Subject: A right hand for our service robot

Hello,

Our robots fetch and carry in offices and care homes. Their two-jaw grippers can't manage door handles, cups and tools made for people. We need a dexterous humanoid right hand of adult size, 200 a year.

Each finger has to close on its own. The thumb has to swing round to face the fingers, and bend separately. Under load, no movement should take longer than a second from end to end. A straight finger must press with 0.45 kg at its tip, and the thumb with 1 kg on its pad. With the supply off, one straight finger must bear 8 kg (78 N) laid 15 mm from its tip, and one hooked finger 10 kg (98 N).

Our emergency stop cuts the supply, and nothing may be dropped when it does. At switch-on the hand must know its pose without moving. It will meet door frames: a finger shoved closed from behind, or a thumb knocked sideways, must not break anything. It works indoors and dry. Glass and painted things must neither slip nor get scratched.

The hand bolts to a tool flange ISO 9409-1-31.5-4-M5. It gets 24 V at up to 2 A (48 W) and RS-485, all through one four-pole M8 connector. We have 240 mm from the flange to the longest fingertip and 90 mm across the knuckles, thumb aside. The arm can spare 700 g.

We aim at 4,000 euros a hand. A small precision machine shop will build it, with two fitters for assembly. No single tool may cost more than 2,000 euros.

Regards,
Head of robot hardware

---

**The load that sizes a finger**

Pressing is light work; the 8 kg on a straight finger is not. A finger needs two joints to wrap round a cup, and I want one drive for both, so a link will turn the end joint as the knuckle turns. With my link sizes the end segment turns 3.1 times as fast as the knuckle when the finger is straight. On the index, 78 N lies 27.5 mm beyond the middle joint, so its lever at the knuckle is 35 + 27.5 × 3.1 = 120 mm, or 9.4 N m. The hooked finger asks less: 98 N at about 35 mm is 3.4 N m.

**Six motors for eleven joints**

One motor per joint would mean eleven. At 12 V and 0.67 A each they could draw 88 W, against the 48 W allowed, and five more gearmotors would strain the price. Six are enough: one per finger, one to bend the thumb and one to swing it. A crossed steel link from the back of each finger's base to the front of its tip curls the end joint by 101° while the knuckle turns 80°.

**Where a 64 mm drive fits**

Motors behind the wrist with cables to the fingers would keep the palm thin. But the hand ends at the flange, so they would use up its length. A motor inside the finger fails on room: the drive reaches 64 mm from the knuckle to the motor's end, and the first segment has 35 mm between pivots.

So the finger drives stand side by side in the palm. Each is 14 mm wide, at a pitch of 18.5 to 19.8 mm, which brings the palm to 80 mm. The four fingers share every piece but the tip's core and cover, which come in two lengths. One set of fixtures then serves 800 finger bases a year.

**A screw that grips without current**

A worm wheel at the knuckle would also lock. Within the 14 mm depth of the base, though, 9.4 N m on a 7 mm radius puts 1,340 N on small teeth. A 4 × 1 mm leadscrew takes the load along its axis instead. Its nut pulls a short rod on a crank with a 6.3 mm lever, so the index's load becomes 9.4 N m / 6.3 mm = 1,490 N. The middle finger has the same tip: one 4 mm longer would make it about 1,640 N, 3% over the rating of the bearing below. In the screw's 2.7 mm relief 1,490 N is 260 MPa, easy for hardened 42CrMo4.

The thrust goes into a 6 × 12 mm ball bearing rated at 1,590 N static, and not into the gearhead. A larger bearing won't fit: the 12.03 mm seat already leaves walls of 0.98 mm in the 14 mm base. The rod pulls 6.1 mm off the screw's axis, so the bronze nut has tongues in a T-slot that take the tilting moment.

The 12 mm gearmotor gives 37 mN m. A greased screw takes about 0.43 N mm per newton, which makes 86 N continuous, and 159 N at the current limit. The middle finger's tip needs 4.4 N × 167 mm / 6.3 mm = 117 N when straight, plus 4 N for the opening springs. Closed, it needs about 83 N with the springs. The driver squeezes at its limit for under a second, then switches off. The stroke of 9.8 mm at 700 rpm takes 0.84 s.

**Shoved from behind**

A locked screw would make a plain rod push back when a door frame closes the finger. The finger's rod is therefore slotted: it only pulls, and the finger folds right in while the nut stays put. Two small tension springs open the finger again. They give 25 N mm on a straight finger, whose weight asks 10 at most.

**Swinging and bending the thumb**

A bending drive in the palm would have to pass its motion through the thumb's 90° swing. I put the finger's motor, screw and nut inside the thumb instead, which makes it about 22 mm thick.

The sixth motor lies across the wrist and turns a worm against a 31-tooth bronze wheel. The lead angle, atan(0.6/8.4) = 4.1°, locks it. The current limit sets 0.34 N m, or 37 N on the teeth. A sideways knock could exceed that many times, so a disc spring clamps the wheel on its shaft and lets it slip at 0.85 N m, 91 N on the teeth.

**A frame between the motors**

The chassis has to carry 78 N at 152 mm above its foot, 11.9 N m. Printed nylon would be too weak and soft. I mill it from 7075: I estimate 225 MPa at the worst place, still to be tested, and 6061 yields not far above that. Two ribs, 4 mm wide and up to 15.5 mm deep, stand in the gaps between the motors. Four M3 screws and two dowels join the foot to a stainless coupling, which plugs into the wrist tube. The tube's foot takes the robot's flange.

**Covers and pads under the tool limit**

Injection moulds for these sculpted shells would break the 2,000 euro limit. PA12 powder printing needs no tool, and lets webs grow behind the palm to pass the grip to the frame. The shells are painted.

Bare nylon would slide on glass. The fingertips, palm pad and thumb pad are 60 Shore A silicone, pressed in simple moulds. A softer pleated boot of 20 Shore A covers the thumb's joints. Dry indoor use asks for no seals at the finger joints, and the model leaves them open.

Other metal follows the shop's trade. Screws and pins are turned and hardened. Flat links are laser-cut from 2 mm spring steel and reamed, since milling them would gain nothing.

**Knowing the pose, and the wires**

Motor encoders would need a homing move after each stop. Potentiometers on the five nuts and on the thumb's shaft read their places at once, and a slipping clutch can't upset them.

One board under the back shell holds six current-limited drivers and twelve sockets. The thumb's lead runs inside the boot in a sleeve with slack loops. It is tied to the worm housing and the thumb's link, and bonded to the thumb frame.

**Building and mending**

The fitters first build each drive on the bench, and pick a shim for 0.03 to 0.08 mm of end play. That is slow, but it spares tight tolerances on the faces in the stack. They add the links and springs to make a finger. The thumb unit goes on the chassis first, then each finger with two screws from behind. Wrist coupling, board and leads follow, then the covers, the boot, the back shell and the wrist tube.

The two screws and two plugs that hold a finger lie under the back shell.

**Against the brief**

- Length: met, about 208 mm of 240. Width across the knuckles: met, 80 mm of 90.
- Mass: not shown yet. My budget was 545 g; the pieces come to about 617 g. The 83 g left of 700 have to cover the battery, button, sleeves and added sensors, none of them weighed yet.
- One second: met by calculation, at the motors' rated load. Fingers 0.84 s, thumb bending 55° at 65°/s 0.85 s, swing 90° at 140°/s 0.64 s. Against the full 0.45 kg and 1 kg the motors slow down, to about 0.92 s for a finger and 0.95 s for the thumb. That hangs on the screw's friction and has to be timed.
- 0.45 kg at a fingertip: met by calculation, 121 N needed of 159 N, in short squeezes only. The screw's friction is still to be measured.
- 1 kg on the thumb: to be tested. Spread wide I estimate 1.07 N m, above the continuous 0.7 and barely below the peak of 1.1. If that falls short, the thumb's limit of 0.56 A must rise and the fingers' must fall, to stay within 48 W. The swing can push 1 kg sideways only within 0.34 N m / 9.8 N = 35 mm of its axis.
- 8 kg on a straight finger: within the drive's ratings on all four fingers, at most 1,490 N of the bearing's 1,590 N, with the chassis still to be tested. The knuckle's end stop may take a share, which a test must show.
- 10 kg on a hooked finger: met by calculation, about 500 N in the screw, of the bearing's 1,590 N.
- Grip after a stop: screws and worm lock themselves; of the screw's 0.43 N mm per newton, 1 mm / 2π = 0.16 is lift and the other 0.27 friction, which holds it. Creep under vibration is to be tested. They would also hold a resident's caught fingers. Freeing them is missed: a recessed button on the back shell must open the hand from a small battery while it is pressed. Room for both has to be worked out.
- Pose at switch-on: met for free fingers. One that is being pushed in from behind is missed, since the sensor reads its nut. Each knuckle needs an angle sensor of its own, and so does the thumb's bending joint once its rod has a slot; their wires and plugs have to find room.
- Knocks: a finger pushed closed folds freely. The clutch setting is to be tested, and so is the stop pin, which takes the knock at either end of the swing. The thumb's bending drive has no such relief, and that is a weak spot. A sideways knock on the spread thumb lands there, and for it the need is missed. Its rod needs a slot too, with a spring beside it that can still push against the boot, and whose place in there is still to be found. The slot only frees a push towards the palm; an outward knock still pulls on the screw, and has to be tested.
- Slip and scratches: to be tested on the silicone, and missed on the fingers' first segments, which are anodised aluminium without a pad. A silicone sleeve must cover each one and its open joints, which could also pinch skin. Its folds, and its room between the fingers, have to be worked out; how much of the screw's pull it takes, and whether the small springs still open the finger inside it, has to be tested.
- Flange, M8 connector and RS-485: met, with four holes for M5 screws on a 31.5 mm circle, a 40 mm recess and a 5 mm pin hole; the four poles carry 24 V, ground and the two RS-485 lines.
- Power: to be tested. All limits together are 3.5 A at 12 V, 42 W, or about 47 W through a 90% converter. Under 1 W is left for the processor and RS-485; if they draw more, the fingers' current limits must come down.
- Tools: no steel production moulds; the silicone moulds and the worm wheel's hob are not costed, and each needs a quote within 2,000 euros.
- Price: not costed; parts and the two fitters' hours have to be added up against 4,000 euros. Six equal motors, one screw and nut used five times, printed shells and potentiometers serve it.

The model that follows doesn't yet have the opening button and its battery, the joint sensors, the slot and spring of the thumb's rod, or the finger sleeves. All of them hold up its release, the opening button and the sleeves first, since people could be hurt without them.

design.py (build123d, millimetres) builds the pieces and their assembly, and ends with product, the parts list, where each made piece names the folder of its shop programs. Its other words: bodies: what moves as one, the first standing still; joins: how the copies of a body hold; joints: a tree, each at 0 in the pose drawn; stops: copies that meet at the end of a range; loops: pins that close a linkage; couples: gears, screws, belts and cables; springs: their two ends; order: each copy with the way it comes from, and how far; show: about six seconds of the product at work; stands: false if it is held, hung or bolted down; mounted: what a wall, door or bench holds; slings: cloth or cord fast to two bodies; bends: pressed aside as the other moves; yearly: how many are made in a year; spec: the ratings, loads, sizes and flows of such a product; drives: what moves each axis; tools: tool points with their payload; harnesses: wires and cables with their ends, holds and runs, cut to length. Part 1 of 3:

FILE: design.py
"""Dexterous right hand: six motors, eleven joints. z runs from the wrist to the fingertips, x to the thumb, and the palm faces -y."""

import cmath
import math
from functools import cache
from itertools import pairwise

from build123d import *


CUT, KEEP = Mode.SUBTRACT, Mode.INTERSECT
X, Y, Z = Vector(1, 0, 0), Vector(0, 1, 0), Vector(0, 0, 1)
PITCH = {1.6: 0.35, 2: 0.4, 3: 0.5, 8: 0.5}
LEAD_IN = 0.3  # on bores, seats and the lugs that enter forks

# Wrist
TUBE_D, TUBE_H, TUBE_FLOOR = 50, 38, 6
TUBE_RELIEF, TUBE_RELIEF_Z = 46, (7, 18.5)  # the bore is wider below the spigot
# The foot fits the tool flange ISO 9409-1-31.5-4-M5: a 40 H7 recess, four holes for M5 and one 5 H7 for the pin
FOOT_PILOT, FOOT_RECESS, FOOT_PCD, FOOT_BORE = 40, 2, 31.5, 22
FOOT_HOLES = [(5, 90), (5.5, 45), (5.5, 135), (5.5, 225), (5.5, 315)]  # diameter and angle
SPIGOT_D, SPIGOT_PLAY, SPIGOT_Z, HOLLOW_D = 44, 0.04, 19, 38  # H7/f7 spigot
RING_D, PLATFORM_Z, PLATFORM_T = 48, 40, 3
RADIAL_Z, RADIAL_SEAT, RADIAL_SEAT_D, RADIAL_ANGLES = 30, 23.2, 5.8, (30, 120, 210, 300)
FOOT_SCREWS, FOOT_PINS = [(-12, 9.5), (-3, 9.5), (1.5, 14.7), (8, 13.2)], [(-9.2, 13.8), (2.6, 8.8)]
LEAD_HOLE, LEAD_HOLE_D = (-4.5, 15.3), 5
# The socket looks out at the back through a notch in the tube; a pin under it clocks the hand
SOCKET_ANGLE, SOCKET_Z, SOCKET_SEAT, NOTCH_W, KEY_Z, KEY_SLOT = 75, 29.5, 21.2, 12, 21.3, 2.05
SOCKET_PINS = [(1.7, -0.5), (1.1, 1.45), (-1.7, -0.5), (-1.1, 1.45)]  # M8, IEC 61076-2-104

# Fingers: knuckle x and z, fan, flexion as posed, length of the tip
KNUCKLE_Y, FINGER_RANGE = 3, 80
FINGERS = {"index": (24.2, 122.5, 0, 1, 42.5), "middle": (4.4, 130, 0, 62, 42.5), "ring": (-14.1, 124.6, 1, 55, 42.5), "little": (-33.1, 117.3, 2.2, 60, 36.5)}
# Pins of a straight finger as (y, z) from the knuckle; CURL is from the middle joint
PROXIMAL = 35
CRANK, ANCHOR, CURL = (-6.4, 4.3), (5.4, 2.6), (-3.6, 2.7)
# Two springs a finger, of 2.1 to 7.3 N each: 25 N mm on a straight finger, whose weight asks 10 at most, and 350 to 1200 MPa in the hooks
SPRING_EYE, SPRING_PIN, SPRING_X, SPRING_D, SPRING_WIRE, SPRING_FREE, HOOK_PIN = (3.6, 11.7), (2.4, 29.2), 2.1, 4, 0.5, 16, 1.5
FINGER_W, FORK_W, LUG_W, EAR_R, EYE_R = 13, 8.4, 8.2, 3.5, 2.1
PIVOT_D, PIVOT_PLAY, PIVOT_HEAD, PIVOT_DOME, PIVOT_THREAD = 3, 0.03, 5.2, 0.8, 3.6
PIN_D, PIN_SEAT, PIN_RUN = 2.015, 2, 2.05  # the dowels are pressed in, H7/s6
LINK_T, LINK_SLOT = 2, 2.2
ROD_L, ROD_R, FOLD, FOLD_SLOT = 14, 2.3, 9.9, 2.2  # the rod only pulls: its slot lets a finger that is pushed from behind fold right in
TANG_W, POCKET_W, COVER_Z, CORE_BACK, CHEEK_ROUND = 6, 5.5, 6.4, 2.8, 1
TANG_Y, TANG_R, TANG_SHORT, TIP_ROOT = -6.9, 1.3, 3.7, 14  # the tang ends under the pad, so far short of the tip; tips differ beyond their root
BACK_EDGE = [(5.6, 8), (3.5, 35)]
GILLS, NAIL = (8.6, 11.6), [(6.2, 22), (-7.4, 46)]
NAIL_L, NAIL_T, NAIL_SEAM = 3.5, 3, 0.5  # the fine seam under the nail's end
# Rows of a sculpted body: z, x from, x to, y from, y to, fullness in front, fullness behind, y of the widest line
TIP_ROWS = [(-2.2, -4.1, 4.1, -3, 3.6, 3, 6, 0), (0, -4.1, 4.1, -4.5, 4.2, 3, 6, 0), (3, -4.4, 4.4, -5.8, 4.4, 3, 5, -0.4), (8, -5.9, 5.9, -6.4, 4.5, 2.8, 3.2, -1),
            (14, -6.2, 6.2, -6.5, 4.6, 2.6, 2.9, -1), (21, -6.2, 6.2, -6.9, 4.2, 2.5, 2.9, -1.3), (28, -6.2, 6.2, -8.8, 3.1, 2.4, 3.1, -2.6), (33, -6.1, 6.1, -10.7, 0.6, 2.3, 3.2, -4.6),
            (37, -5.8, 5.8, -11.4, -1.7, 2.3, 3.2, -6), (40, -4.7, 4.7, -10.8, -3.7, 2.2, 3, -7), (41.8, -2.8, 2.8, -9.5, -5.5, 2.1, 2.5, -7.3), (42.5, -0.9, 0.9, -8.1, -6.8, 2, 2, -7.4)]

# Screw drive, down from the knuckle
BASE_W, BASE_FRONT, BASE_BACK, BASE_TOP, BASE_END, GUIDE_Y = 14, -7, 7, -4, -32.2, -2.8
NUT_W, NUT_H, NUT_R, NUT_BACK, NUT_PIN_Y, WIPER_Z = 6, 9.6, 1.5, 4.2, -6.1, 1.5
GROOVE_W, GROOVE_T, GROOVE_END, GROOVE_R, GUIDE_PLAY = 9.6, 2.5, -3.4, 3.5, 0.04  # the T-slot in which the nut's tongues run
WINDOW, WINDOW_FLOOR = (-24.5, -4.7), NUT_BACK + 0.15
SCREW_D, LEAD, SCREW_TIP, TIP_CHAMFER, RELIEF_D, RELIEF_Z = 4, 1, -5, 0.6, 2.7, (-25.9, -24.2)
SEAT_D, SEAT_PLAY, THRUST_H, WASHER_T, RACE_SEAT = 12, 0.03, 4.5, 1, 6.01  # F6-12M thrust bearing on an m6 seat, under a washer
SHIM_T, END_PLAY = 0.2, 0.05  # each spindle's shim is picked at assembly, from 0.05 to 0.4, for 0.03 to 0.08 of end play
COLLAR_Z, COLLAR_D = WINDOW[0] - WASHER_T - SHIM_T - THRUST_H, 8.6
# The bronze motor flange is also the hub's plain bearing; its spigot centres it in the seat, and takes the screw's thrust towards the motor
FLANGE_PLATE, FLANGE_T, FLANGE_RIM, RIM_BORE, RIM_GAP, HUB_D, HUB_PLAY = 1.5, 2.5, 0.7, 10.1, 5.6, 5, 0.03
FACE_SCREWS, FLANGE_SCREWS, FLANGE_THREAD = [(0, -4.25), (0, 4.25)], [(5.4, -5.4), (-5.4, 5.4)], 4.1
FACE_HOLE, FACE_MOUTH, FACE_SUNK = 1.7, 4, 0.2  # the 3.6 cone of an ISO 7046 M1.6 head lies so far under the thrust face
MOTOR_D, MOTOR_L, MOTOR_Z, PILOT_H, AXLE_D, AXLE_FLAT, AXLE_L, AXLE_PLAY = 12, 30, BASE_END - FLANGE_PLATE, 0.4, 3, 1.2, 4.5, 0.05
COLLAR_FACE = MOTOR_Z + FLANGE_T + END_PLAY
AXLE_DEPTH, AXLE_PILOT = AXLE_L + 0.15, (2.85, AXLE_L + 1.3, 0.12)  # the socket; diameter, depth and offset of the hole drilled for its broach
POT_Y, POT_Z, POT_TRAVEL, POT_PLAY, WIPER_D = 5.2, (-22.6, -3.6), 12, 0.05, 1.5  # 0.9 of travel is left beyond each hard stop of the nut
CRANK_RELIEF = (4.4, (-4.3, -3.8))  # diameter and centre: room for the round corners in the fork of a closed finger
SLOT_LIP_Y = -2.4  # the floor of the link's slot ends here: room for the coupling link of a closed finger
BASE_SCREWS, SUNK_THREAD = [(-5, -8), (5, -20)], 4.1

# Thumb: y runs out from its upright axis
THUMB_AXIS, THUMB_SWING, THUMB_RANGE = (17.5, -13), 35, (-40, 15)
ROOT, ELBOW, THUMB_ANCHOR = (5, 61.5), (34.5, 69), (5.5, 70.5)
THUMB_CRANK, THUMB_CURL, THUMB_ROD_L = (-9.8, 3.5), (0.8, -4.6), 13.8  # from the elbow
THUMB_HOOKS, THUMB_SPRING_D, THUMB_SPRING_WIRE, THUMB_SPRING_FREE = [(5.6, 55.2), (27, 61)], 4, 0.6, 17.5  # on carrier and link
SPRING_ROOF = 58.8  # top of the carrier's channel, in which that spring swings as the thumb closes
TIE_HOLE = (16, 65.2)  # for the lead's cable tie
COVER_SCREWS, TAB_X, TAB_R = [(37.4, 86.6), (37.4, 77.5)], 9.5, 3  # y and z, through a tab on either side under the boot
THUMB_ROWS = [(83.5, -10.6, 10.6, 23.6, 43.6, 2.8, 2.8, 34), (91, -11, 11, 23.2, 44.6, 2.8, 2.8, 34), (100, -11, 11, 23.7, 45.8, 2.8, 2.7, 34.8), (110, -10.8, 10.8, 25.7, 46.7, 2.8, 2.7, 35.6),
              (116, -10.6, 10.6, 26.4, 46.9, 2.7, 2.7, 35.8), (122, -10.4, 10.4, 25.2, 46.5, 2.5, 2.7, 35.6), (126, -10.2, 10.2, 24.1, 45.2, 2.4, 2.8, 35.2), (131, -9.8, 9.8, 23.3, 42.7, 2.3, 3, 34.5),
              (137, -8.8, 8.8, 23.9, 39.5, 2.2, 3, 33.5), (141, -6.9, 6.9, 25.7, 37.2, 2.2, 2.8, 33), (143.7, -4, 4, 29.5, 35.4, 2.1, 2.4, 33), (145, -1.2, 1.2, 32.1, 33.9, 2, 2, 33)]
THUMB_SEAM = [(10, 96, 0), (27, 96, 0), (27.9, 103, 9), (30.5, 112, 9), (31.2, 117.5, 3), (38.2, 124, 4), (37, 135, 20), (32.4, 147, 0), (10, 147, 0)]
THUMB_WALL, THUMB_PAD_T, THUMB_PEGS = 1.9, 0.9, (99, 127.5)
THUMB_GROOVE, THUMB_CREASE = 0.3, 117.2  # the seam round the pad, and the crease under its ball
# Boot, fold by fold: y and z of the top, y and z of the bottom, half width, turn towards the palm, fullness below
BOOT_FOLDS = [(6.5, 86, 3.5, 41.3, 20.4, 18, 2.7), (8.1, 83, 6, 42.8, 17.8, 15.5, 2.4), (9.6, 85.6, 10.2, 41.4, 19.8, 11.5, 2.3), (11.8, 79.5, 15.6, 45.8, 15.6, 8.5, 2.2), (12.9, 84.6, 21.6, 44.8, 18, 6, 2.2),
              (15.6, 79, 26.4, 50.8, 13.8, 3.5, 2.2), (15.8, 83.6, 32.4, 50.4, 16.5, 1.5, 2.2), (19.6, 79.6, 36, 58, 12.6, 0.5, 2.4), (18.3, 84.8, 39.9, 58.5, 15, 0, 2.5), (19.4, 86.7, 43.1, 66.5, 13, 0, 2.8),
              (20.1, 88, 44.4, 74, 12.6, 0, 2.8), (20.8, 89.3, 44.7, 82, 12.1, 0, 2.8), (22.6, 92.4, 45.1, 89.8, 11.6, 0, 2.8)]  # the cuff is stretched 6% over the cover
BOOT_WALL, BOOT_FULL, BOOT_SEAT, RIM_T, ROOT_RING = 1.2, 2.8, 1, 1.3, 0.5
CUFF_COLLAR, COLLAR_RISE = [(21.3, 90.2, 44.7, 86, 11.7, 0, 2.8), (21.4, 90.6, 45.3, 86.8, 12.1, 0, 2.8)], 0.4
BEAD_H, BEAD_W = 0.6, 1.8  # all round inside the collar, in a groove of the cover
# The pleats unfold to 50 mm along the top, where the spread thumb needs 47; in the worst corner of the range one side stretches 8%
PLEAT_WALL, PLEAT_R, PLEAT_BENDS, PLEAT_TUCK = 1, 0.25, 8, 1.5  # the valleys are tucked deeper behind the thumb
# The open spring ring in the boot's lip: wire, height of its crown, and its bends from the crown as (degrees, radius)
RING_WIRE, RING_CROWN, RING_BENDS = 1.2, 20, [(9, 43), (71, 12.4), (21, 53)]

# Thumb rotation
MODULE, TEETH, WORM_D, WORM_L, WORM_Z, WHEEL_W, BACKLASH = 0.6, 31, 8.4, 7.6, 49.5, 4.2, 0.04
WORM_LEAD, HELIX = math.pi * MODULE, math.degrees(math.atan(MODULE / WORM_D))
CENTRES, FLANK = (MODULE * TEETH + WORM_D) / 2, math.tan(math.radians(20))
WORM_Y = THUMB_AXIS[1] + CENTRES
WORM_NECK, WHEEL_D, THROAT_R, HOB_R = 6.7, 20.2, WORM_D / 2 - MODULE, WORM_D / 2 + 1.25 * MODULE  # the wheel wraps the worm, and its hob is a copy of it
# Slip clutch: a disc spring DIN 2093 A 12.5, 1.0 high when free, squeezes the wheel's web between the shaft's collar and a keyed washer with 600 N
CLUTCH_D, CLUTCH_RECESS, CLUTCH_BORE, CLUTCH_FLATS, CLUTCH_PITCH = 13, 13.4, 6, 5, 0.5
WEB_T, CLUTCH_WASHER_T, DISC_H, CLUTCH_NUT_H = 1.2, 0.5, 0.8, 1.5
WEB_Z = (WORM_Z - WEB_T / 2, WORM_Z + WEB_T / 2)
DISC_Z = WEB_Z[1] + CLUTCH_WASHER_T
WORM_FACE, WORM_SHOULDER, WORM_SEAT, WORM_END = -10.3, -5.25, 8, 10.5  # from the worm's middle: flange, F5-10M bearing, floor under the F3-8M, end
WORM_MOTOR = WORM_FACE - FLANGE_PLATE
BUSH_BORE, BUSH_D, BUSH_SEAT, BUSH_L, BUSH_FLANGE = 3, 5, 4.98, 3, 0.5
WORM_BORES = [(SEAT_D + SEAT_PLAY, WORM_FACE + 2), (10.2, WORM_L / 2 + 0.4), (8.05, WORM_SEAT), (BUSH_SEAT, WORM_END)]  # diameter and end
STOP_R, STOP_SLOT, STOP_DEPTH = 5.4, 2.2, 0.9  # a pin in the housing runs in a quarter-circle notch under the shaft's collar
BELLY_Z, HOUSING_Z, FLOOR_Z, HOUSING_TOP = 43.5, 44, 46.7, 56.5
TIE_EAR, TIE_EAR_T = (-0.5, 58.4), 3  # y and z of the hole for the thumb lead's cable tie
CARRIER_Z, BRACKET_Z, BRACKET_TOP, TOP_SEAT = 53.2, 74, 79, 8.992  # N7 seat for the 684 bearing
SHAFT_SHOULDER, AXIS_PLAY = CARRIER_Z - SHIM_T, 0.15  # the shim under the carrier is picked for 0.1 to 0.2 of end play below that bearing
SHAFT_D, SHAFT_PLAY, SHAFT_FLAT, SHAFT_TOP, SET_SCREWS = 4, 0.01, 1.55, 81.3, (57, 67)
SHAFT_FLATS = [(CARRIER_Z + 1.5, BRACKET_Z - 1), (BRACKET_TOP - 0.5, SHAFT_TOP + 4)]

# Chassis and board, as (x, z)
# Two deep ribs in front and a frame round the board behind carry the fingers down to the foot
RIB_Y, FOOT_Y, PLATE_Y, SEAT_Y, RECESS_Y, CHASSIS_BACK, BOARD_Y, BOARD_T = -1, 4.5, 9.5, KNUCKLE_Y + BASE_BACK, 12.5, 14.5, 13.5, 1
CHASSIS_EDGE = [(-15, 40, 0), (15, 40, 0), (15, 42, 1.6), (22, 46.8, 3), (29, 58, 5), (30, 93, 5), (31.8, 98, 3), (31.8, 104.5, 3), (27, 118, 3), (15, 118, 2), (11.5, 125, 2),
                (-4, 125, 2), (-7, 120.3, 2), (-22.5, 120.1, 2), (-25.5, 113, 2), (-40.5, 112, 2.6), (-40.5, 103, 5), (-34, 80, 9), (-31, 68, 4), (-23.9, 60, 6), (-23.9, 48.3, 3), (-15, 42, 1.6)]
CHASSIS_WINDOWS = [(-16.5, 50.5, -11.5, 59), (-1.8, 49.5, 5, 62), (11.6, 89, 16.8, 99), (-19.3, 63, -7, 85), (-1, 68, 7, 87)]  # the first three are for leads
BOARD_RECESS = [(-50, 50, 0), (-27, 50, 0), (-21, 55.3, 3), (10.8, 55.3, 0.5), (10.8, 51.2, 3.2), (17.4, 51.2, 3.2), (17.4, 55.3, 0.5), (23.8, 55.3, 2.2),
                (23.8, 67, 3), (25.6, 73, 6), (23.8, 79, 3), (23.8, 94.5, 4.2), (-30, 94.5, 4.2), (-36, 105, 4.2), (-50, 105, 0)]
FOOT_TOP, WEB_TOP, MOTOR_RELIEF, SADDLE_D, HEEL_W, HEEL_Y = 48, 57, 6.8, 16, 22, 17.6
RIBS_X, RIBS_TOP, CHASSIS_RIB, BRIDGE_Z, GAP_X = (-21.9, -4.4), (105, 112), 4, 74.4, 14.2
# Worm housing and bracket are located by seats that are milled in one set-up: x from and to
HOUSING_SEAT, BRACKET_SEAT, SEAT_FIT = (THUMB_AXIS[0] + WORM_FACE, 21), (GAP_X - 3.3, GAP_X + 3.3), 0.015
HOUSING_SCREWS, BRACKET_SCREWS = [(14.1, 45.3), (14.1, 54.5)], [(GAP_X, 71.3), (GAP_X, 76.7)]
BOARD_BOX, BOARD_SCREWS = (-31, 56, 23, 90), [(-27.5, 73), (19.8, 73)]
LOWER_PLUGS = {"little": -26.9, "rotation": -20.9, "ring": -14.9, "supply": -5.2, "thumb": 6, "middle": 13.5, "index": 19.5}
UPPER_PLUGS = {"little": -27, "ring": -14, "middle": 3.5, "rotation": 11, "index": 18.5}
BACK_SCREWS, KNUCKLE_SCREW = [(-17, 46.3), (26.5, 62), (-23.4, 107), (GAP_X, 106)], (GAP_X, CHASSIS_BACK - 1, 112.8)

# Shells
PALM_ROWS = [(40.3, -23.8, 23.8, -23.4, 23.4, 2, 2, 0), (43, -29.4, 29.5, -23.8, 23.6, 2.2, 2.2, 0), (47.4, -34.3, 32.8, -24.2, 23.7, 2.5, 2.6, 0), (53.3, -38.5, 34.4, -24.3, 23.7, 2.9, 3, 0),
             (60, -40.9, 35, -23.9, 23.6, 3.3, 3.3, 0.5), (71, -42.2, 35.2, -22.4, 23.3, 3.9, 3.6, 1), (86, -43.3, 35.3, -19.6, 22.4, 4.1, 4, 2), (102, -44.5, 35.3, -16.2, 20.2, 4.2, 4.8, 3),
             (112, -44.8, 35.2, -14.5, 18.6, 4.2, 5, 3), (121, -44.5, 35, -13, 17.3, 4.2, 5, 3), (129, -43.6, 34.3, -11.5, 15.6, 4.2, 5, 3), (137, -42, 33, -10, 13.3, 4.2, 5, 3)]
WALL, SPLIT_Y, BOSS_FLOOR = 2, 2, 1.5
BLEND, BLEND_STEPS = 3, 8  # round the ball of the thumb
PALM_LIPS, KNUCKLE_LIPS = [(-50, -30, 58, 99), (25, 45, 90, 107)], [(-50, -30, 106, 116), (25, 45, 113, 119)]
RIM = [(-48, 121, 0), (-43.1, 120, 0.5), (-42.3, 107.3, 4.5), (-28, 107.5, 3), (-23, 114, 3), (-9, 114.3, 4), (-4, 117.3, 4), (11, 117.3, 4), (16, 114.7, 4), (30.8, 114.8, 4.5), (33.2, 126, 1), (38, 127, 0)]
CROWN = [(-48, 119.5, 0), (-43.2, 120.5, 1), (-40, 126, 3), (-27, 127, 9), (-19, 131.5, 9), (4, 135.5, 40), (28, 131, 9), (38, 126, 0)]
WAVE = [(-48, 98), (-40, 98.2), (-30, 99.8), (-20, 102.8), (-9.5, 106.1), (3, 108), (22, 106.7), (38, 106.1)]  # upper edge of the first rib
SEAM_RISE, RIB_PITCH, RIB_W, RIB_H, PAD_T = 4.6, 6.25, 3.9, 0.7, 0.9
RIB_SPANS = [(-39.4, 29.9, RIB_W), (-39.2, 29.7, RIB_W), (-38.6, 29.7, RIB_W), (-37.6, -11.2, 10.4)]
# Behind the pad the wall keeps its thickness, and webs pass the grip to the chassis ribs and the finger bases: x, y of the seat, z from and to
PALM_WEBS, PALM_WEB_T = [(-22.4, RIB_Y, 80, 104.5), (-4.5, RIB_Y, 88, 110), *((x, KNUCKLE_Y + BASE_FRONT, z0, z1) for x, z0, z1 in ((-37, 85.5, 100), (9.4, 98, 110.5), (19.2, 91, 110)))], 1.6
PALM_PEGS, PEG_D = [(-33, 97), (-15, 79.5), (23, 104.5)], 1.7
PALM_SCREWS, PALM_HOLE_D = [(-34.8, -11, BRIDGE_Z), (-4.7, -16, 46.1)], 3.4


# Plane geometry: points are (u, v) or complex


def turned(point, angle):
    return complex(*point) * cmath.rect(1, math.radians(angle))


def angle_of(z):
    return math.degrees(cmath.phase(z))


def uv(z):
    return z.real, z.imag


def face_of(bends, plane):
    """A face from arcs (start, middle, end), joined by straight lines."""
    edges = []
    for (a, m, b), (following, _, _) in pairwise(bends + bends[:1]):
        if abs(a - b) > 1e-6:
            edges.append(Edge.make_three_point_arc(uv(a), uv(m), uv(b)))
        if abs(b - following) > 1e-6:
            edges.append(Edge.make_line(uv(b), uv(following)))
    return plane * Face(Wire(edges))


def rounded(corners, plane=Plane.XY, radius=0):
    """A polygon of corners (u, v) or (u, v, radius)."""
    points, bends = [complex(*c[:2]) for c in corners], []
    for k, p in enumerate(points):
        r = corners[k][2] if len(corners[k]) > 2 else radius
        a, b = ((q - p) / abs(q - p) for q in (points[k - 1], points[(k + 1) % len(points)]))
        half = abs(cmath.phase(b / a)) / 2
        bends.append((p + a * r / math.tan(half), p + (a + b) / abs(a + b) * (r / math.sin(half) - r), p + b * r / math.tan(half)) if r else (p, p, p))
    return face_of(bends, plane)


def rectangle(u0, v0, u1, v1, plane=Plane.XY, radius=0):
    return rounded([(u0, v0), (u1, v0), (u1, v1), (u0, v1)], plane, radius)


def belt(circles, plane=Plane.YZ):
    """The outline drawn anticlockwise round circles (u, v, radius); a negative radius is a hollow."""
    normals, bends = [], []
    for a, b in pairwise(circles + circles[:1]):
        way = complex(*b[:2]) - complex(*a[:2])
        normals.append(way / abs(way) * cmath.rect(1, -math.acos((a[2] - b[2]) / abs(way))))
    for k, (u, v, r) in enumerate(circles):
        sense = math.copysign(1, r)
        sweep = sense * (sense * cmath.phase(normals[k] / normals[k - 1]) % math.tau)
        bends.append(tuple(complex(u, v) + r * normals[k - 1] * cmath.rect(1, sweep * t) for t in (0, 0.5, 1)))
    return face_of(bends, plane)


def front(y):
    """The plane at that y, for outlines in (x, z)."""
    return Plane.XZ.offset(-y)


# Features


def across(face, width, mode=Mode.ADD):
    extrude(face, width / 2, both=True, mode=mode)


def block(x0, x1, y0, y1, z0, z1):
    return Solid.make_box(x1 - x0, y1 - y0, z1 - z0, Plane((x0, y0, z0)))


def post(d, at, way, length, mode=Mode.ADD):
    add(Solid.make_cylinder(d / 2, length, Plane(at, z_dir=way)), mode=mode)


def hole(d, at, way, depth):
    post(d, at, way, depth, CUT)


def lead_in(d, at, way):
    add(Solid.make_cone(d / 2 + LEAD_IN, d / 2, LEAD_IN, Plane(at, z_dir=way)), mode=CUT)


def seat_hole(d, at, way, depth):
    hole(d, at, way, depth)
    lead_in(d, at, way)


def cross_hole(d, at, width=None):
    """Through along x; with the piece's width, both mouths are chamfered."""
    hole(d, (-BASE_W, *at), X, 2 * BASE_W)
    for side in (-1, 1) if width else ():
        lead_in(d, (side * width / 2, *at), -side * X)


def lug(outline):
    """What enters a fork, with a lead-in round both of its sides."""
    body = Pos(-LUG_W / 2, 0, 0) * Solid.extrude(outline, X * LUG_W)
    return body.chamfer(LEAD_IN, None, [edge for side in body.faces().filter_by(Axis.X) for edge in side.edges()])


def tapped(d, at, way, depth):
    """A blind thread, drilled three pitches deeper."""
    hole(d, at, way, depth)
    hole(d - PITCH[d], at, way, depth + 3 * PITCH[d])


def countersunk(at, way, depth, d=2.2, mouth=4.5):
    """As given, for an ISO 10642 M2 screw."""
    hole(d, at, way, depth)
    add(Solid.make_cone(mouth / 2, d / 2, (mouth - d) / 2, Plane(at, z_dir=way)), mode=CUT)


def spin(profile, mode=Mode.ADD):
    """Revolves (radius, z) corners about z."""
    revolve(rounded(profile, Plane.XZ), Axis.Z, mode=mode)


def hexagon(flats, z):
    return rounded([uv(turned((flats / math.sqrt(3), 0), 60 * k)) for k in range(6)], Plane.XY.offset(z))


def d_section(d, flat, z):
    """A round with one flat, towards -y."""
    half = math.sqrt(d**2 / 4 - flat**2)
    return face_of([(complex(half, -flat), 0.5j * d, complex(-half, -flat))], Plane.XY.offset(z))


# Sculpted bodies


def hoop(points):
    return Wire([Edge.make_spline(list(points), periodic=True, parameters=list(range(len(points) + 1)))])


def oval_points(x0, x1, y0, y1, full_front, full_back, mid, plane):
    """A section between an ellipse (fullness 2) and a rectangle."""
    points, count = [], 40
    for k in range(count):
        u, v = uv(turned((0, 1), 360 * (k + 0.5) / count))
        full, reach = (full_back, y1 - mid) if v > 0 else (full_front, mid - y0)
        r = (abs(u) ** full + abs(v) ** full) ** (-1 / full)
        points.append(plane.from_local_coords(((x0 + x1 + (x1 - x0) * r * u) / 2, mid + reach * r * v, 0)))
    return points


def oval(*sizes):
    return hoop(oval_points(*sizes))


def eased(rows, steps, between):
    """More rows between the given ones, on curves that never overshoot them."""
    rates = [[(v - u) / h for u, v in zip(a, b)] for (a, b), h in zip(pairwise(rows), steps)]
    slopes = [rates[0], *([2 * p * q / (p + q) if p * q > 0 else 0 for p, q in zip(a, b)] for a, b in pairwise(rates)), rates[-1]]
    out = []
    for k, h in enumerate(steps):
        for t in (i / between for i in range(between)):
            out.append([(1 + 2 * t) * (1 - t) ** 2 * a + t * (1 - t) ** 2 * h * p + t * t * (3 - 2 * t) * b + t * t * (t - 1) * h * q for a, b, p, q in zip(rows[k], rows[k + 1], slopes[k], slopes[k + 1])])
    return out + [rows[-1]]


def skin(rows, under=0):
    """The solid through these rows, or the one that lies so far under its surface."""
    moved, inward = [], (1, -1, 1, -1)
    for k, row in enumerate(rows):
        a, b = rows[max(k - 1, 0)], rows[min(k + 1, len(rows) - 1)]
        leans = [s * (b[i] - a[i]) / (b[0] - a[0]) for i, s in enumerate(inward, 1)]
        drop = under * math.sin(math.atan(sum(leans) / 4))
        moved.append((row[0] - drop, *(v + s * (under * math.hypot(1, lean) - lean * drop) for v, s, lean in zip(row[1:5], inward, leans)), *row[5:]))
    steps = [math.hypot(b[0] - a[0], b[1] - a[1]) for a, b in pairwise(moved)]
    return Solid.make_loft([oval(*row[1:], Plane.XY.offset(row[0])) for row in eased(moved, steps, 2)])


@cache
def palm_skin(under=0):
    return skin(PALM_ROWS, under)


def fold_plane(fold):
    top, bottom = Vector(0, *fold[:2]), Vector(0, *fold[2:4])
    up = (top - bottom).normalized()
    side = X.rotate(Axis((0, 0, 0), up), -fold[5])
    return Plane((top + bottom) / 2, x_dir=side, z_dir=up.cross(side))


def fold_points(fold, under=0, out=0, tuck=0):
    """The boot's outline at a fold; x points to the palm and y down."""
    w, h = fold[4] - under, math.dist(fold[:2], fold[2:4]) / 2 - under
    return oval_points(tuck - w, w, -h, h, BOOT_FULL, fold[6], 0, fold_plane(fold).offset(out))


def fold_wire(fold, under=0, out=0):
    return hoop(fold_points(fold, under, out))


def pleat_bends(inside, throat):
    """The outlines along each crest and valley. All round the boot the flanks are tangent to these arcs, so the wall is even."""
    half = PLEAT_WALL / 2
    radii = [half, *((PLEAT_R + half) * (-1) ** k for k in range(1, PLEAT_BENDS + 1)), half]
    rings = [throat, *(fold_points(fold, half + r, tuck=PLEAT_TUCK * (r < 0)) for fold, r in zip(BOOT_FOLDS[1:], radii[1:]))]
    profiles = []
    for j, centres in enumerate(zip(*rings)):
        rounds, normals, arcs = [(ring[j - 1] - ring[(j + 1) % len(ring)]).normalized() for ring in rings], [], []
        for (a, u, ra), (b, v, rb) in pairwise(zip(centres, rounds, radii)):
            about = (u + v).normalized()
            square = (b - a).cross(about)
            lean = math.asin((ra - rb) / square.length)
            normals.append((square * math.cos(lean) + about.cross(square) * math.sin(lean)).normalized())
        for centre, about, r, (m, n) in zip(centres[1:], rounds[1:], radii[1:], pairwise(normals)):
            top = ((n - m).cross(about) * r).normalized()
            arcs.append([centre + way.normalized() * (r - half if inside else r + half) for way in (m, m + top, top, top + n, n)])
        profiles.append(arcs)
    return [[hoop(points) for points in zip(*arcs)] for arcs in zip(*profiles)]


def sleeve(wires):
    return Solid.make_loft(wires).faces().filter_by(GeomType.BSPLINE)[0]


def boot_side(inside):
    """The boot's outer or inner faces, and the outlines at its lip and cuff. The lip's bead is trapped behind the shell's rim by a ring in its groove."""
    root, neck = BOOT_FOLDS[0], BOOT_SEAT + 0.05
    throat = neck + PLEAT_WALL
    bends = pleat_bends(inside, fold_points(root, throat, ROOT_RING - PLEAT_WALL))
    bends.append([fold_wire(fold, BOOT_WALL * inside) for fold in BOOT_FOLDS[PLEAT_BENDS + 1 :]])
    if inside:
        lip = [fold_wire(root, throat + ridge, out) for ridge, out in ((0, -3.2), (0.45, -1.9), (0, -1.3), (0, ROOT_RING - PLEAT_WALL))]
        bead = [fold_wire(BOOT_FOLDS[-1], BOOT_WALL + ridge, out) for ridge, out in ((-0.2, -BEAD_W), (BEAD_H, 0.1 - BEAD_W), (BEAD_H, -0.6), (0, 0))]
        start, seat = lip[-1], []
    else:
        lip = [fold_wire(root, under, out) for under, out in ((neck + 0.2, -3.2), (neck - 0.7, -2.2), (neck - 0.7, -RIM_T - 0.35), (neck, -RIM_T - 0.25), (neck, 0))]
        edge, start, bead = fold_wire(root), fold_wire(root, 0.2, ROOT_RING), [*map(fold_wire, CUFF_COLLAR), fold_wire(BOOT_FOLDS[-1], -COLLAR_RISE)]
        seat = [Face(edge, [lip[-1]]), sleeve([edge, start])]
    bends[-1][-1] = bead[0]
    flanks = [(a[-1], b[0]) for a, b in pairwise([[start], *bends])]
    return seat + [sleeve(wires) for wires in (*pairwise(lip), *flanks, *bends, *pairwise(bead))], (lip[0], bead[-1])


def boot_mouth(under, start, end):
    """A prism on the boot's root, in the palm's frame."""
    root = BOOT_FOLDS[0]
    return THUMB * Solid.extrude(Face(fold_wire(root, under, start)), fold_plane(root).z_dir * (end - start))


def wave_band(low, high, y):
    """The face between two copies of the palm's wave."""
    a, b = (Edge.make_spline([(x, y, z + rise) for x, z in WAVE]) for rise in (low, high))
    return Face(Wire([a, Edge.make_line(a @ 1, b @ 1), b, Edge.make_line(b @ 0, a @ 0)]))


def rib_prisms():
    prisms = []
    for k, (x0, x1, width) in enumerate(RIB_SPANS):
        face = (wave_band(-k * RIB_PITCH - width, -k * RIB_PITCH, -30) & rectangle(x0, 60, x1, 120, front(-30))).face()
        prisms.append(Solid.extrude(face.fillet_2d(1.3, face.vertices()), Y * 24))
    return prisms


def pad_prism(more=0):
    """The palm pad's outline, drawn through the front of the palm."""
    edge = 0.4 + more
    (x0, x1, _), (x2, x3, width) = RIB_SPANS[0], RIB_SPANS[-1]
    sides = [(x0 - edge, 120), (x0 - edge, 84), (x2 - edge, 68), (x2 - edge, 60)]
    upper = wave_band(-2 * RIB_PITCH - RIB_W - edge, edge, -32) & rounded([*sides, (x1 + edge, 60), (x1 + edge, 120)], front(-32))
    lower = wave_band(-3 * RIB_PITCH - width - edge, -2 * RIB_PITCH, -32) & rounded([*sides, (x3 + edge, 60), (x3 + edge, 120)], front(-32))
    return Solid.extrude(upper.face(), Y * 27) + Solid.extrude(lower.face(), Y * 27)


def above(edge, y0, y1, drop=0):
    """All that lies above an edge in (x, z)."""
    corners = [(x, z - drop, r) for x, z, r in edge] + [(edge[-1][0], 150), (edge[0][0], 150)]
    return Solid.extrude(rounded(corners, front(y0)), Y * (y1 - y0))


# Places


def knuckle(finger):
    x, z, fan = FINGERS[finger][:3]
    return Pos(x, KNUCKLE_Y, z) * Rot(0, -fan, 0)


def pivot(point, angle=0):
    return Pos(0, *uv(point)) * Rot(angle, 0, 0)


def drive_places(base, crank, rod=ROD_L):
    """The drive rod and the nut, for a crank pin at that point of the base."""
    nut = complex(NUT_PIN_Y, crank.imag - math.sqrt(rod**2 - (crank.real - NUT_PIN_Y) ** 2))
    return {"base": base, "rod": base * pivot(crank, angle_of((crank - nut) / 1j)), "nut": base * Pos(0, 0, nut.imag)}


def finger_places(finger):
    """Each link of a finger as posed: the crossed four-bar sets the tip."""
    base, flexion = knuckle(finger), FINGERS[finger][3]
    joint, anchor, curl = turned((0, PROXIMAL), flexion), complex(*ANCHOR), complex(*CURL)
    bar, span = PROXIMAL * 1j + curl - anchor, anchor - joint
    opening = math.acos((abs(span) ** 2 + abs(curl) ** 2 - abs(bar) ** 2) / (2 * abs(span) * abs(curl)))
    arm = cmath.rect(abs(curl), cmath.phase(span) - opening)
    return drive_places(base, turned(CRANK, flexion)) | {
        "proximal": base * Rot(flexion, 0, 0),
        "tip": base * pivot(joint, angle_of(arm / curl)),
        "coupler": base * pivot(anchor, angle_of((joint + arm - anchor) / bar)) * pivot(-anchor),
    }


def spot(place, x=0, y=0, z=0):
    return (place * Pos(x, y, z)).position


def way_of(place, way):
    return spot(place, *way) - place.position


def facing(at, way):
    return Location(Plane(at, z_dir=way))


def hooked(a, b, pin_a=HOOK_PIN):
    """Where a spring's hooks bear on two pins with these centres."""
    way = (b - a).normalized()
    return a - way * pin_a / 2, b + way * HOOK_PIN / 2


def spring_place(digit, a, b):
    """Both hooks lie square to their pins."""
    pins = Plane(THUMB if digit == "thumb" else POSED[digit]["proximal"]).x_dir
    return Location(Plane(a, x_dir=pins.cross(b - a), z_dir=b - a))


def spring_ends(places):
    return [hooked(spot(places["coupler"], x, *SPRING_EYE), spot(places["proximal"], x, *SPRING_PIN)) for x in (-SPRING_X, SPRING_X)]


THUMB = Pos(*THUMB_AXIS, 0) * Rot(0, 0, -90 - THUMB_SWING)
THUMB_FRAME = THUMB * Pos(0, *ELBOW) * Rot(0, 180, 0)
WORM = Pos(THUMB_AXIS[0], WORM_Y, WORM_Z) * Rot(0, 90, 0)
WORM_SPIN = Rot(0, 0, 90 - THUMB_SWING * TEETH)
BOARD = Location(Plane((0, BOARD_Y, 0), x_dir=-X, z_dir=Y))
POSED = {finger: finger_places(finger) for finger in FINGERS}
DRIVES = POSED | {"thumb": drive_places(THUMB_FRAME, complex(*THUMB_CRANK).conjugate(), THUMB_ROD_L)}
MOTORS = {name: places["base"] * Pos(0, 0, MOTOR_Z) for name, places in DRIVES.items()} | {"rotation": WORM * Pos(0, 0, WORM_MOTOR)}
RADIALS = [Rot(0, 0, a) * facing((RADIAL_SEAT, 0, RADIAL_Z), X) for a in RADIAL_ANGLES]
SOCKET = Rot(0, 0, SOCKET_ANGLE) * facing((SOCKET_SEAT, 0, SOCKET_Z), -X)
KEY = Rot(0, 0, SOCKET_ANGLE) * facing((TUBE_D / 2 - 0.5, 0, KEY_Z), -X)
STOP_PIN = (THUMB_AXIS[0] - STOP_R, THUMB_AXIS[1])
SPRING_ENDS = {name: spring_ends(places) for name, places in POSED.items()} | {"thumb": [hooked(*(spot(THUMB, 0, *at) for at in THUMB_HOOKS), PIN_SEAT)]}


# Wrist


def make_wrist_tube():
    r, bore, pilot = TUBE_D / 2, SPIGOT_D / 2, FOOT_PILOT / 2
    back = Plane(Rot(0, 0, SOCKET_ANGLE) * Plane.YZ.location)
    with BuildPart() as tube:
        spin([(FOOT_BORE / 2, FOOT_RECESS), (pilot, FOOT_RECESS, 0.4), (pilot, 0.5), (pilot + 0.5, 0), (r - 0.4, 0), (r, 0.4), (r, TUBE_H - 0.4), (r - 0.4, TUBE_H), (bore + 0.5, TUBE_H), (bore, TUBE_H - 0.5), (bore, TUBE_FLOOR, 0.4), (FOOT_BORE / 2, TUBE_FLOOR)])
        hole(TUBE_RELIEF, (0, 0, TUBE_RELIEF_Z[0]), Z, TUBE_RELIEF_Z[1] - TUBE_RELIEF_Z[0])
        for seat in RADIALS:
            hole(RADIAL_SEAT_D, seat.position, way_of(seat, Z), 3)
            hole(3.2, seat.position, way_of(seat, -Z), 3)
        for width, z in ((NOTCH_W, SOCKET_Z), (KEY_SLOT, KEY_Z - 0.5)):
            extrude(rectangle(-width / 2, z - width / 2, width / 2, TUBE_H + width, back, width / 2), r + 1, back.z_dir, mode=CUT)
        for d, angle in FOOT_HOLES:
            hole(d, (*uv(turned((FOOT_PCD / 2, 0), angle)), 0), Z, TUBE_FLOOR)
    return tube.part


def make_wrist_coupling():
    r, ring, under = (SPIGOT_D - SPIGOT_PLAY) / 2, RING_D / 2, PLATFORM_Z - PLATFORM_T
    with BuildPart() as coupling:
        spin([(0, under), (HOLLOW_D / 2, under, 0.4), (HOLLOW_D / 2, SPIGOT_Z), (r - 0.4, SPIGOT_Z), (r, SPIGOT_Z + 0.4), (r, TUBE_H, 0.4), (ring, TUBE_H), (ring, PLATFORM_Z - 0.6), (ring - 0.6, PLATFORM_Z), (0, PLATFORM_Z)])
        for seat in RADIALS:
            hole(3, seat.position, way_of(seat, -Z), 7)
        for at in FOOT_SCREWS:
            hole(3.2, (*at, PLATFORM_Z), -Z, PLATFORM_T)
        seat_hole(LEAD_HOLE_D, (*LEAD_HOLE, PLATFORM_Z), -Z, PLATFORM_T)
        for at in FOOT_PINS:
            seat_hole(PIN_RUN, (*at, PLATFORM_Z), -Z, PLATFORM_T)
        hole(NOTCH_W, SOCKET.position, way_of(SOCKET, -Z), 3)
        hole(8, SOCKET.position, way_of(SOCKET, Z), 5)
        hole(PIN_SEAT, KEY.position, way_of(KEY, Z), 8)
    return coupling.part


# Palm frame


def chassis_screws():
    """The heads of the countersunk screws: the long ones in the frame, and the short ones under the board."""
    bases = [(p.X, p.Z) for finger in FINGERS for x, z in BASE_SCREWS for p in [spot(knuckle(finger), x, 0, z)]]
    return [[(x, y, z) for x, z in places] for y, places in ((CHASSIS_BACK, bases + HOUSING_SCREWS[:1]), (RECESS_Y, HOUSING_SCREWS[1:] + BRACKET_SCREWS))]


def make_chassis():
    (a, b), (c, d) = ((x - CHASSIS_RIB / 2, x + CHASSIS_RIB / 2) for x in RIBS_X)
    (left, right), lead_x, depth = RIBS_TOP, LEAD_HOLE[0], CHASSIS_BACK - RIB_Y
    with BuildPart() as chassis:
        extrude(rounded(CHASSIS_EDGE, front(RIB_Y)), depth, Y)
        # In front all but the foot and the ribs is thinned to the plate; a saddle takes the thumb's rotation motor
        field = [(-50, 30), (a, 30), (a, left, 1.9), (b, left, 1.9), (b, WEB_TOP, 2.2), (c, WEB_TOP, 2.2), (c, right, 1.9), (d, right, 1.9), (d, FOOT_TOP, 2.2), (4.6, FOOT_TOP, 1), (4.6, 30), (50, 30), (50, 140), (-50, 140)]
        extrude(rounded(field, front(RIB_Y)), PLATE_Y - RIB_Y, Y, mode=CUT)
        add([block(a, 10, RIB_Y, FOOT_Y, 30, WORM_Z + 2), block(b, c, RIB_Y, FOOT_Y, WORM_Z, WEB_TOP + 5)], mode=CUT)
        hole(SADDLE_D, (-30, MOTOR_RELIEF - SADDLE_D / 2, WORM_Z), X, 40)
        extrude(rounded(BOARD_RECESS, front(RECESS_Y)), 3, Y, mode=CUT)
        # The heel widens the foot, and is notched for the supply lead
        for x0, x1 in ((-HEEL_W / 2, lead_x - LEAD_HOLE_D / 2), (lead_x + LEAD_HOLE_D / 2, HEEL_W / 2)):
            add(block(x0, x1, CHASSIS_BACK, HEEL_Y, PLATFORM_Z, FOOT_TOP))
        add(block(lead_x - LEAD_HOLE_D / 2, lead_x + LEAD_HOLE_D / 2, RECESS_Y + 1, HEEL_Y, PLATFORM_Z, FOOT_TOP), mode=CUT)
        for (x0, x1), z0, z1 in ((HOUSING_SEAT, PLATFORM_Z - 2, HOUSING_TOP + 1.7), (BRACKET_SEAT, BRACKET_Z - 6.7, BRACKET_TOP + 1.7)):
            extrude(rectangle(x0 - SEAT_FIT, z0, x1 + SEAT_FIT, z1, front(PLATE_Y), 1.6), SEAT_Y - PLATE_Y, Y, mode=CUT)
        for finger in FINGERS:
            face = Plane(knuckle(finger) * front(BASE_BACK).location)
            extrude(rectangle(-BASE_W / 2 - 0.05, MOTOR_Z - 4.7, BASE_W / 2 + 0.05, 9, face, 3), depth, -Y, mode=CUT)
            extrude(rectangle(-1.9, -24, 1.9, -11.5, face, 1.9), depth, Y, mode=CUT)
        for x0, z0, x1, z1 in CHASSIS_WINDOWS:
            extrude(rectangle(x0, z0, x1, z1, front(RIB_Y), min((x1 - x0) / 2, 4.2)), depth, Y, mode=CUT)
        for x, z in BOARD_SCREWS:
            post(4.6, (x, RECESS_Y, z), Y, BOARD_Y - RECESS_Y)
        for x, z in BOARD_SCREWS + BACK_SCREWS:
            hole(2, (x, CHASSIS_BACK, z), -Y, depth)
        for x in RIBS_X:
            tapped(2, (x, RIB_Y, BRIDGE_Z), Y, 4.6)
        for heads in chassis_screws():
            for at in heads:
                countersunk(at, -Y, 6)
        hole(4.6, KNUCKLE_SCREW, Y, 2)
        hole(2.4, KNUCKLE_SCREW, -Y, 5)
        for at in FOOT_SCREWS:
            tapped(3, (*at, PLATFORM_Z), Z, 5.8)
        for at in FOOT_PINS:
            seat_hole(PIN_SEAT, (*at, PLATFORM_Z), Z, 3.5)
            hole(1.8, (*at, PLATFORM_Z), Z, 4.2)
    return chassis.part


def make_palm_bridge():
    """Stands on the chassis ribs between the motors, and bears the palm shell."""
    (left, right), (x, y, _) = RIBS_X, PALM_SCREWS[0]
    edge = [(x - 2.5, y, 0.5), (x + 2.5, y, 0.5), (x + 5, -7, 2), (right + 2.1, -7, 0.5), (right + 2.1, RIB_Y), (right - 2.1, RIB_Y), (right - 2.1, -3.6, 2), (left + 2.1, -3.6, 2), (left + 2.1, RIB_Y), (left - 2.1, RIB_Y), (left - 2.1, -3.6, 2), (x - 2.5, -3.6, 0.5)]
    with BuildPart() as bridge:
        across(rounded(edge, Plane.XY.offset(BRIDGE_Z)), 5)
        for rib in RIBS_X:
            hole(2.2, (rib, RIB_Y, BRIDGE_Z), -Y, 12)
        tapped(1.6, PALM_SCREWS[0], Y, 4.2)
    return bridge.part


# Fingers


def drive_housing(eye):
    """What the finger base and the thumb frame share: pivot lug, T-slot for the nut, sensor pocket and bearing seat. The spindle goes in from the motor's end, with its nut on."""
    low, high = WINDOW
    guide, head = NUT_W / 2 + 0.05, belt([(GUIDE_Y, BASE_TOP, 0), (BASE_BACK, BASE_TOP, 0), (*eye, EYE_R), (0, 0, EAR_R), (GUIDE_Y - 2.2, -3.2, -2.2)])
    across(rounded([(BASE_FRONT, BASE_END), (BASE_BACK, BASE_END), (BASE_BACK, BASE_TOP), (GUIDE_Y, BASE_TOP, 1.5), (GUIDE_Y, low + 2, 2.2), (BASE_FRONT, low + 2)], Plane.YZ), BASE_W)
    add(lug(head))
    across((head & rectangle(-9, BASE_TOP, 9, BASE_TOP + 2, Plane.YZ)).face(), LUG_W)
    across(rectangle(GUIDE_Y, BASE_TOP - 2, 0, BASE_TOP, Plane.YZ), LUG_W)
    extrude(rectangle(-guide, BASE_END - 2, guide, high, front(WINDOW_FLOOR), 1.5), 12, -Y, mode=CUT)
    across(rectangle(-GROOVE_W / 2, BASE_END - GROOVE_R, GROOVE_W / 2, GROOVE_END, Plane.XZ, GROOVE_R), GROOVE_T, CUT)
    across(rectangle(-LINK_SLOT / 2, -1.8, LINK_SLOT / 2, 12, Plane.XZ, LINK_SLOT / 2), 20, CUT)
    extrude(rectangle(-guide, POT_Z[0] - POT_PLAY, guide, POT_Z[1] + POT_PLAY, front(POT_Y)), 4, Y, mode=CUT)
    for x in (-guide, guide - LINK_SLOT):  # the cutter runs out past the corners, so the pocket's ends locate the sensor
        extrude(rectangle(x, POT_Z[0] - 1.2, x + LINK_SLOT, POT_Z[1] + 1.2, front(POT_Y), LINK_SLOT / 2), 4, Y, mode=CUT)
    extrude(rectangle(-LINK_SLOT / 2, POT_Z[0] + 2, LINK_SLOT / 2, POT_Z[1] - 2, front(POT_Y), LINK_SLOT / 2), 2, -Y, mode=CUT)
    seat_hole(SEAT_D + SEAT_PLAY, (0, 0, BASE_END), Z, low - BASE_END)
    for at in FLANGE_SCREWS:
        tapped(1.6, (*at, BASE_END), Z, FLANGE_THREAD)
    cross_hole(PIVOT_D, (0, 0), LUG_W)
    cross_hole(PIN_SEAT, eye, LUG_W)


def make_finger_base():
    with BuildPart() as base:
        drive_housing(ANCHOR)
        cross_hole(*CRANK_RELIEF)
        add(block(-LINK_SLOT / 2, LINK_SLOT / 2, BASE_FRONT, SLOT_LIP_Y, BASE_TOP, 0), mode=CUT)
        for x, z in BASE_SCREWS:
            tapped(2, (x, BASE_BACK, z), -Y, SUNK_THREAD)
    return base.part


def make_motor_flange():
    r, top = SEAT_D / 2, FLANGE_T + FLANGE_RIM
    with BuildPart() as flange:
        extrude(rectangle(-BASE_W / 2, BASE_FRONT, BASE_W / 2, BASE_BACK, radius=1.5), FLANGE_PLATE, Z)
        spin([(0, FLANGE_PLATE), (r, FLANGE_PLATE), (r, top - LEAD_IN), (r - LEAD_IN, top), (RIM_BORE / 2, top), (RIM_BORE / 2, FLANGE_T), (0, FLANGE_T)])
        add(block(-RIM_GAP / 2, RIM_GAP / 2, BASE_FRONT, BASE_BACK, FLANGE_T, top), mode=CUT)
        seat_hole(HUB_D, (0, 0, FLANGE_T), -Z, FLANGE_T)
        for at in FACE_SCREWS:
            countersunk((*at, FLANGE_T), -Z, FLANGE_T, FACE_HOLE, FACE_MOUTH)
        for at in FLANGE_SCREWS:
            hole(1.8, (*at, 0), Z, FLANGE_PLATE)
    return flange.part

def make_leadscrew():
    seat, r, (low, high) = RACE_SEAT / 2, SCREW_D / 2, RELIEF_Z
    with BuildPart() as screw:
        spin([*driven_end(MOTOR_Z, COLLAR_FACE), (COLLAR_D / 2, COLLAR_FACE), (COLLAR_D / 2, COLLAR_Z), (seat, COLLAR_Z), (seat, low - LEAD_IN), (seat - LEAD_IN, low),
              (RELIEF_D / 2, low), (RELIEF_D / 2, high), (r, high), (r, SCREW_TIP - TIP_CHAMFER), (r - TIP_CHAMFER, SCREW_TIP), (0, SCREW_TIP)])
        axle_socket(MOTOR_Z)
    return screw.part


def driven_end(face, shoulder):
    """The hub that runs in the motor flange, as (radius, z), for a motor whose face is at that z."""
    r, z = (HUB_D - HUB_PLAY) / 2, face + PILOT_H + 0.1
    return [(0, z), (r - LEAD_IN, z), (r, z + LEAD_IN), (r, shoulder)]


def axle_socket(face):
    """Broached for the gearhead's flatted shaft, from a hole a little wider than the D is across its flat, with room for the chips below."""
    d, depth, offset = AXLE_PILOT
    extrude(d_section(AXLE_D + AXLE_PLAY, AXLE_FLAT + AXLE_PLAY, face), AXLE_DEPTH, Z, mode=CUT)
    hole(d, (0, offset, face), Z, depth)


def make_slide_nut():
    """Its tongues have less play in the T-slot than its thread has on the screw, so the slot takes the rod's tilting moment."""
    half, reach = NUT_H / 2, GROOVE_W / 2 - 0.1
    with BuildPart() as nut:
        extrude(rectangle(-NUT_W / 2, -half, NUT_W / 2, half, front(NUT_BACK), NUT_R), NUT_BACK - GUIDE_Y, -Y)
        extrude(rectangle(-NUT_W / 2, -3, NUT_W / 2, 3, front(GUIDE_Y), 0.5), GUIDE_Y - NUT_PIN_Y + 2.4, -Y)
        across(rectangle(-reach, -half, reach, half, Plane.XZ, NUT_R), GROOVE_T - GUIDE_PLAY)
        across(rectangle(-LINK_SLOT / 2, -12, LINK_SLOT / 2, GUIDE_Y), NUT_H, CUT)
        hole(SCREW_D, (0, 0, -NUT_H), Z, 2 * NUT_H)
        cross_hole(PIN_SEAT, (NUT_PIN_Y, 0))
        lead_in(PIN_SEAT, (NUT_W / 2, NUT_PIN_Y, 0), -X)
        hole(WIPER_D, (0, NUT_BACK, WIPER_Z), -Y, 1.3)  # takes the potentiometer's wiper
    return nut.part


def make_drive_rod():
    with BuildPart() as rod:
        with BuildSketch():
            SlotCenterPoint((0, -ROD_L / 2 - 0.1), (0, 0), 2 * ROD_R)
            Circle(PIN_RUN / 2, mode=CUT)
            with Locations((0, (FOLD + FOLD_SLOT - PIN_RUN) / 2 - ROD_L)):
                SlotCenterToCenter(FOLD, FOLD_SLOT, 90, mode=CUT)
        extrude(amount=LINK_T)
    return rod.part


def make_coupling_link():
    tip = (CURL[0], PROXIMAL + CURL[1])
    edge = [(*ANCHOR, EYE_R), (*SPRING_EYE, 1.55), (2, 13.7, -0.6), (-6.3, 27, 6), (0.2, 35, -2), (*tip, EYE_R), (4.6, 35, 10), (1.9, 13.3, 4.2), (1.5, 6.7, -2.1)]
    with BuildPart() as link:
        extrude(belt(edge, Plane.XY), LINK_T, Z)
        for at, d in ((ANCHOR, PIN_RUN), (tip, PIN_RUN), (SPRING_EYE, HOOK_PIN)):
            hole(d, (*at, 0), Z, LINK_T)
    return link.part


def make_proximal_link():
    heel = [(y, BASE_TOP + 1.22, 1.2) for y in (2.4, 5.2)]
    cheek = [(0, 0, 3.7), *heel, (0, PROXIMAL, EAR_R), (-3.7, 24.6, 1.5), (-7.8, 9.5, -2.6), (*CRANK, 2.4), (-5.3, 0.4, -1.6)]
    with BuildPart() as link:
        across(belt(cheek), FINGER_W)
        fillet([edge for side in link.faces().filter_by(Axis.X) for edge in side.edges()], CHEEK_ROUND)
        # A channel, open behind, whose floor is the front plate; the heel stops on the base when the finger is straight
        across(rounded([(-9, -9), (9, -9), (9, 42), (-9, 42), (-9, 24.6), (-4.2, 24.6), (-4.2, 8), (-3.6, 8), (-3.6, 2.3), (-9, 2.3)], Plane.YZ), FORK_W, CUT)
        across(rectangle(-LINK_SLOT / 2, -3, LINK_SLOT / 2, 7.5, Plane.XZ, LINK_SLOT / 2), 20, CUT)
        across(rectangle(-1.25, 18.5, 1.25, 30, Plane.XZ, 1.25), 20, CUT)
        for at, d in (((0, 0), PIVOT_D), ((0, PROXIMAL), PIVOT_D), (CRANK, PIN_SEAT)):
            cross_hole(d, at, FINGER_W)
        cross_hole(HOOK_PIN, SPRING_PIN)
    return link.part


def make_finger_back():
    """Arched cover over the return springs"""
    with BuildPart() as cover:
        extrude(rounded([(-6.4, 0), (-4.2, 0), (-2.5, 0.8, 2), (2.5, 0.8, 2), (4.2, 0), (6.4, 0), (5.6, 1.1, 1.2), (0, 1.9, 16), (-5.6, 1.1, 1.2)]), 19, Z)
    return cover.part


def stretched(z, length):
    """A height on the index fingertip, carried over to a tip of that length."""
    return min(z, TIP_ROOT) + max(z - TIP_ROOT, 0) * (length - TIP_ROOT) / (TIP_ROWS[-1][0] - TIP_ROOT)


def core_outline(length):
    """The tang follows the tip's bend and backs its pad. The cover's bead snaps into the notch in the tang's front."""
    bend, end = stretched(23, length), (TANG_Y, length - TANG_SHORT - TANG_R, TANG_R)
    return belt([(-0.6, -0.6, CORE_BACK + 0.6), (CORE_BACK - 2, 12, 2), (-10.4, bend, 10), end, (-10.7, bend + 2, -6), (-4.45, 20.2, 0.5), (-6.6, 18, -2.2), (-4.5, 15.8, 0.5), (*CURL, EYE_R)])


def make_tip_core(length=FINGERS["index"][4]):
    with BuildPart() as core:
        add(lug(core_outline(length)))
        for x0, x1 in ((-5, -TANG_W / 2), (TANG_W / 2, 5)):
            add(block(x0, x1, -9, 9, COVER_Z, length), mode=CUT)
        across(rectangle(-1.25, -9, 1.25, 6.6, Plane.XZ, 1.25), 20, CUT)
        cross_hole(PIVOT_D, (0, 0), LUG_W)
        cross_hole(PIN_SEAT, CURL, LUG_W)
    return core.part


def make_short_tip_core():
    return make_tip_core(FINGERS["little"][4])


def tip_form(length):
    """The outside of a fingertip cover; a tongue runs down the back to the joint."""
    rows = [(stretched(z, length), *rest) for z, *rest in TIP_ROWS]
    nail = [(y, stretched(z, length)) for y, z in NAIL]
    with BuildPart() as form:
        add(skin(rows))
        add(block(-9, 9, -9, CORE_BACK, -5, COVER_Z), mode=CUT)
        across(rectangle(-1.9, -5, 1.9, -1.1, Plane.XZ, 0.6), 20, CUT)
        if length < TIP_ROWS[-1][0]:  # the little finger has a slit across its tongue
            extrude(rectangle(-2, -0.3, 2, 0.5, front(CORE_BACK + 0.8), 0.4), 2, Y, mode=CUT)
        across(rounded([*nail, (nail[0][0], nail[1][1])], Plane.YZ), 20, CUT)
        seam = rounded([*((y - NAIL_T, z) for y, z in nail), *((y - NAIL_T - NAIL_SEAM, z) for y, z in nail[::-1])], Plane.YZ.offset(-9))
        add((Solid.extrude(seam, X * 18) & block(-9, 9, -15, 9, length - NAIL_L, length + 1)) - skin(rows, NAIL_SEAM / 2), mode=CUT)
        for z in GILLS:
            for side in (-1, 1):
                across(rounded([(side * 3, 4.7), (side * 6.4, -0.4), (side * 6.4, 4.7)], Plane.XY.offset(z)), 1.1, CUT)
    return form.part


def make_tip_cover(length=FINGERS["index"][4]):
    form = tip_form(length)
    with BuildPart() as cover:
        add(form)
        across(core_outline(length), POCKET_W, CUT)  # stretched over the tang
    return cover.part


def make_short_tip_cover():
    return make_tip_cover(FINGERS["little"][4])


def make_pivot_pin():
    r, head = (PIVOT_D - PIVOT_PLAY) / 2, PIVOT_HEAD / 2
    with BuildPart() as pin:
        spin([(0, -FINGER_W), (r - 0.1, -FINGER_W), (r, 0.3 - FINGER_W), (r, 0), (head, 0), (head, 1, PIVOT_DOME), (0, 1)])
        extrude(hexagon(1.5, 1), 1.5, -Z, mode=CUT)
        tapped(1.6, (0, 0, -FINGER_W), Z, PIVOT_THREAD)
    return pin.part


def make_return_spring(digit, d=SPRING_D, wire=SPRING_WIRE):
    a, b = SPRING_ENDS[digit][0]
    with BuildPart() as spring:
        with BuildSketch():
            Circle(d / 2)
            Circle(d / 2 - wire, mode=CUT)
        extrude(amount=(b - a).length)
    return spring.part


# Thumb


def from_elbow(point):
    return ELBOW[0] + point[0], ELBOW[1] + point[1]


def make_thumb_frame():
    with BuildPart() as frame:
        drive_housing((THUMB_CURL[0], -THUMB_CURL[1]))
        for y, z in COVER_SCREWS:
            cross_hole(2, (y - ELBOW[0], ELBOW[1] - z))
    return frame.part
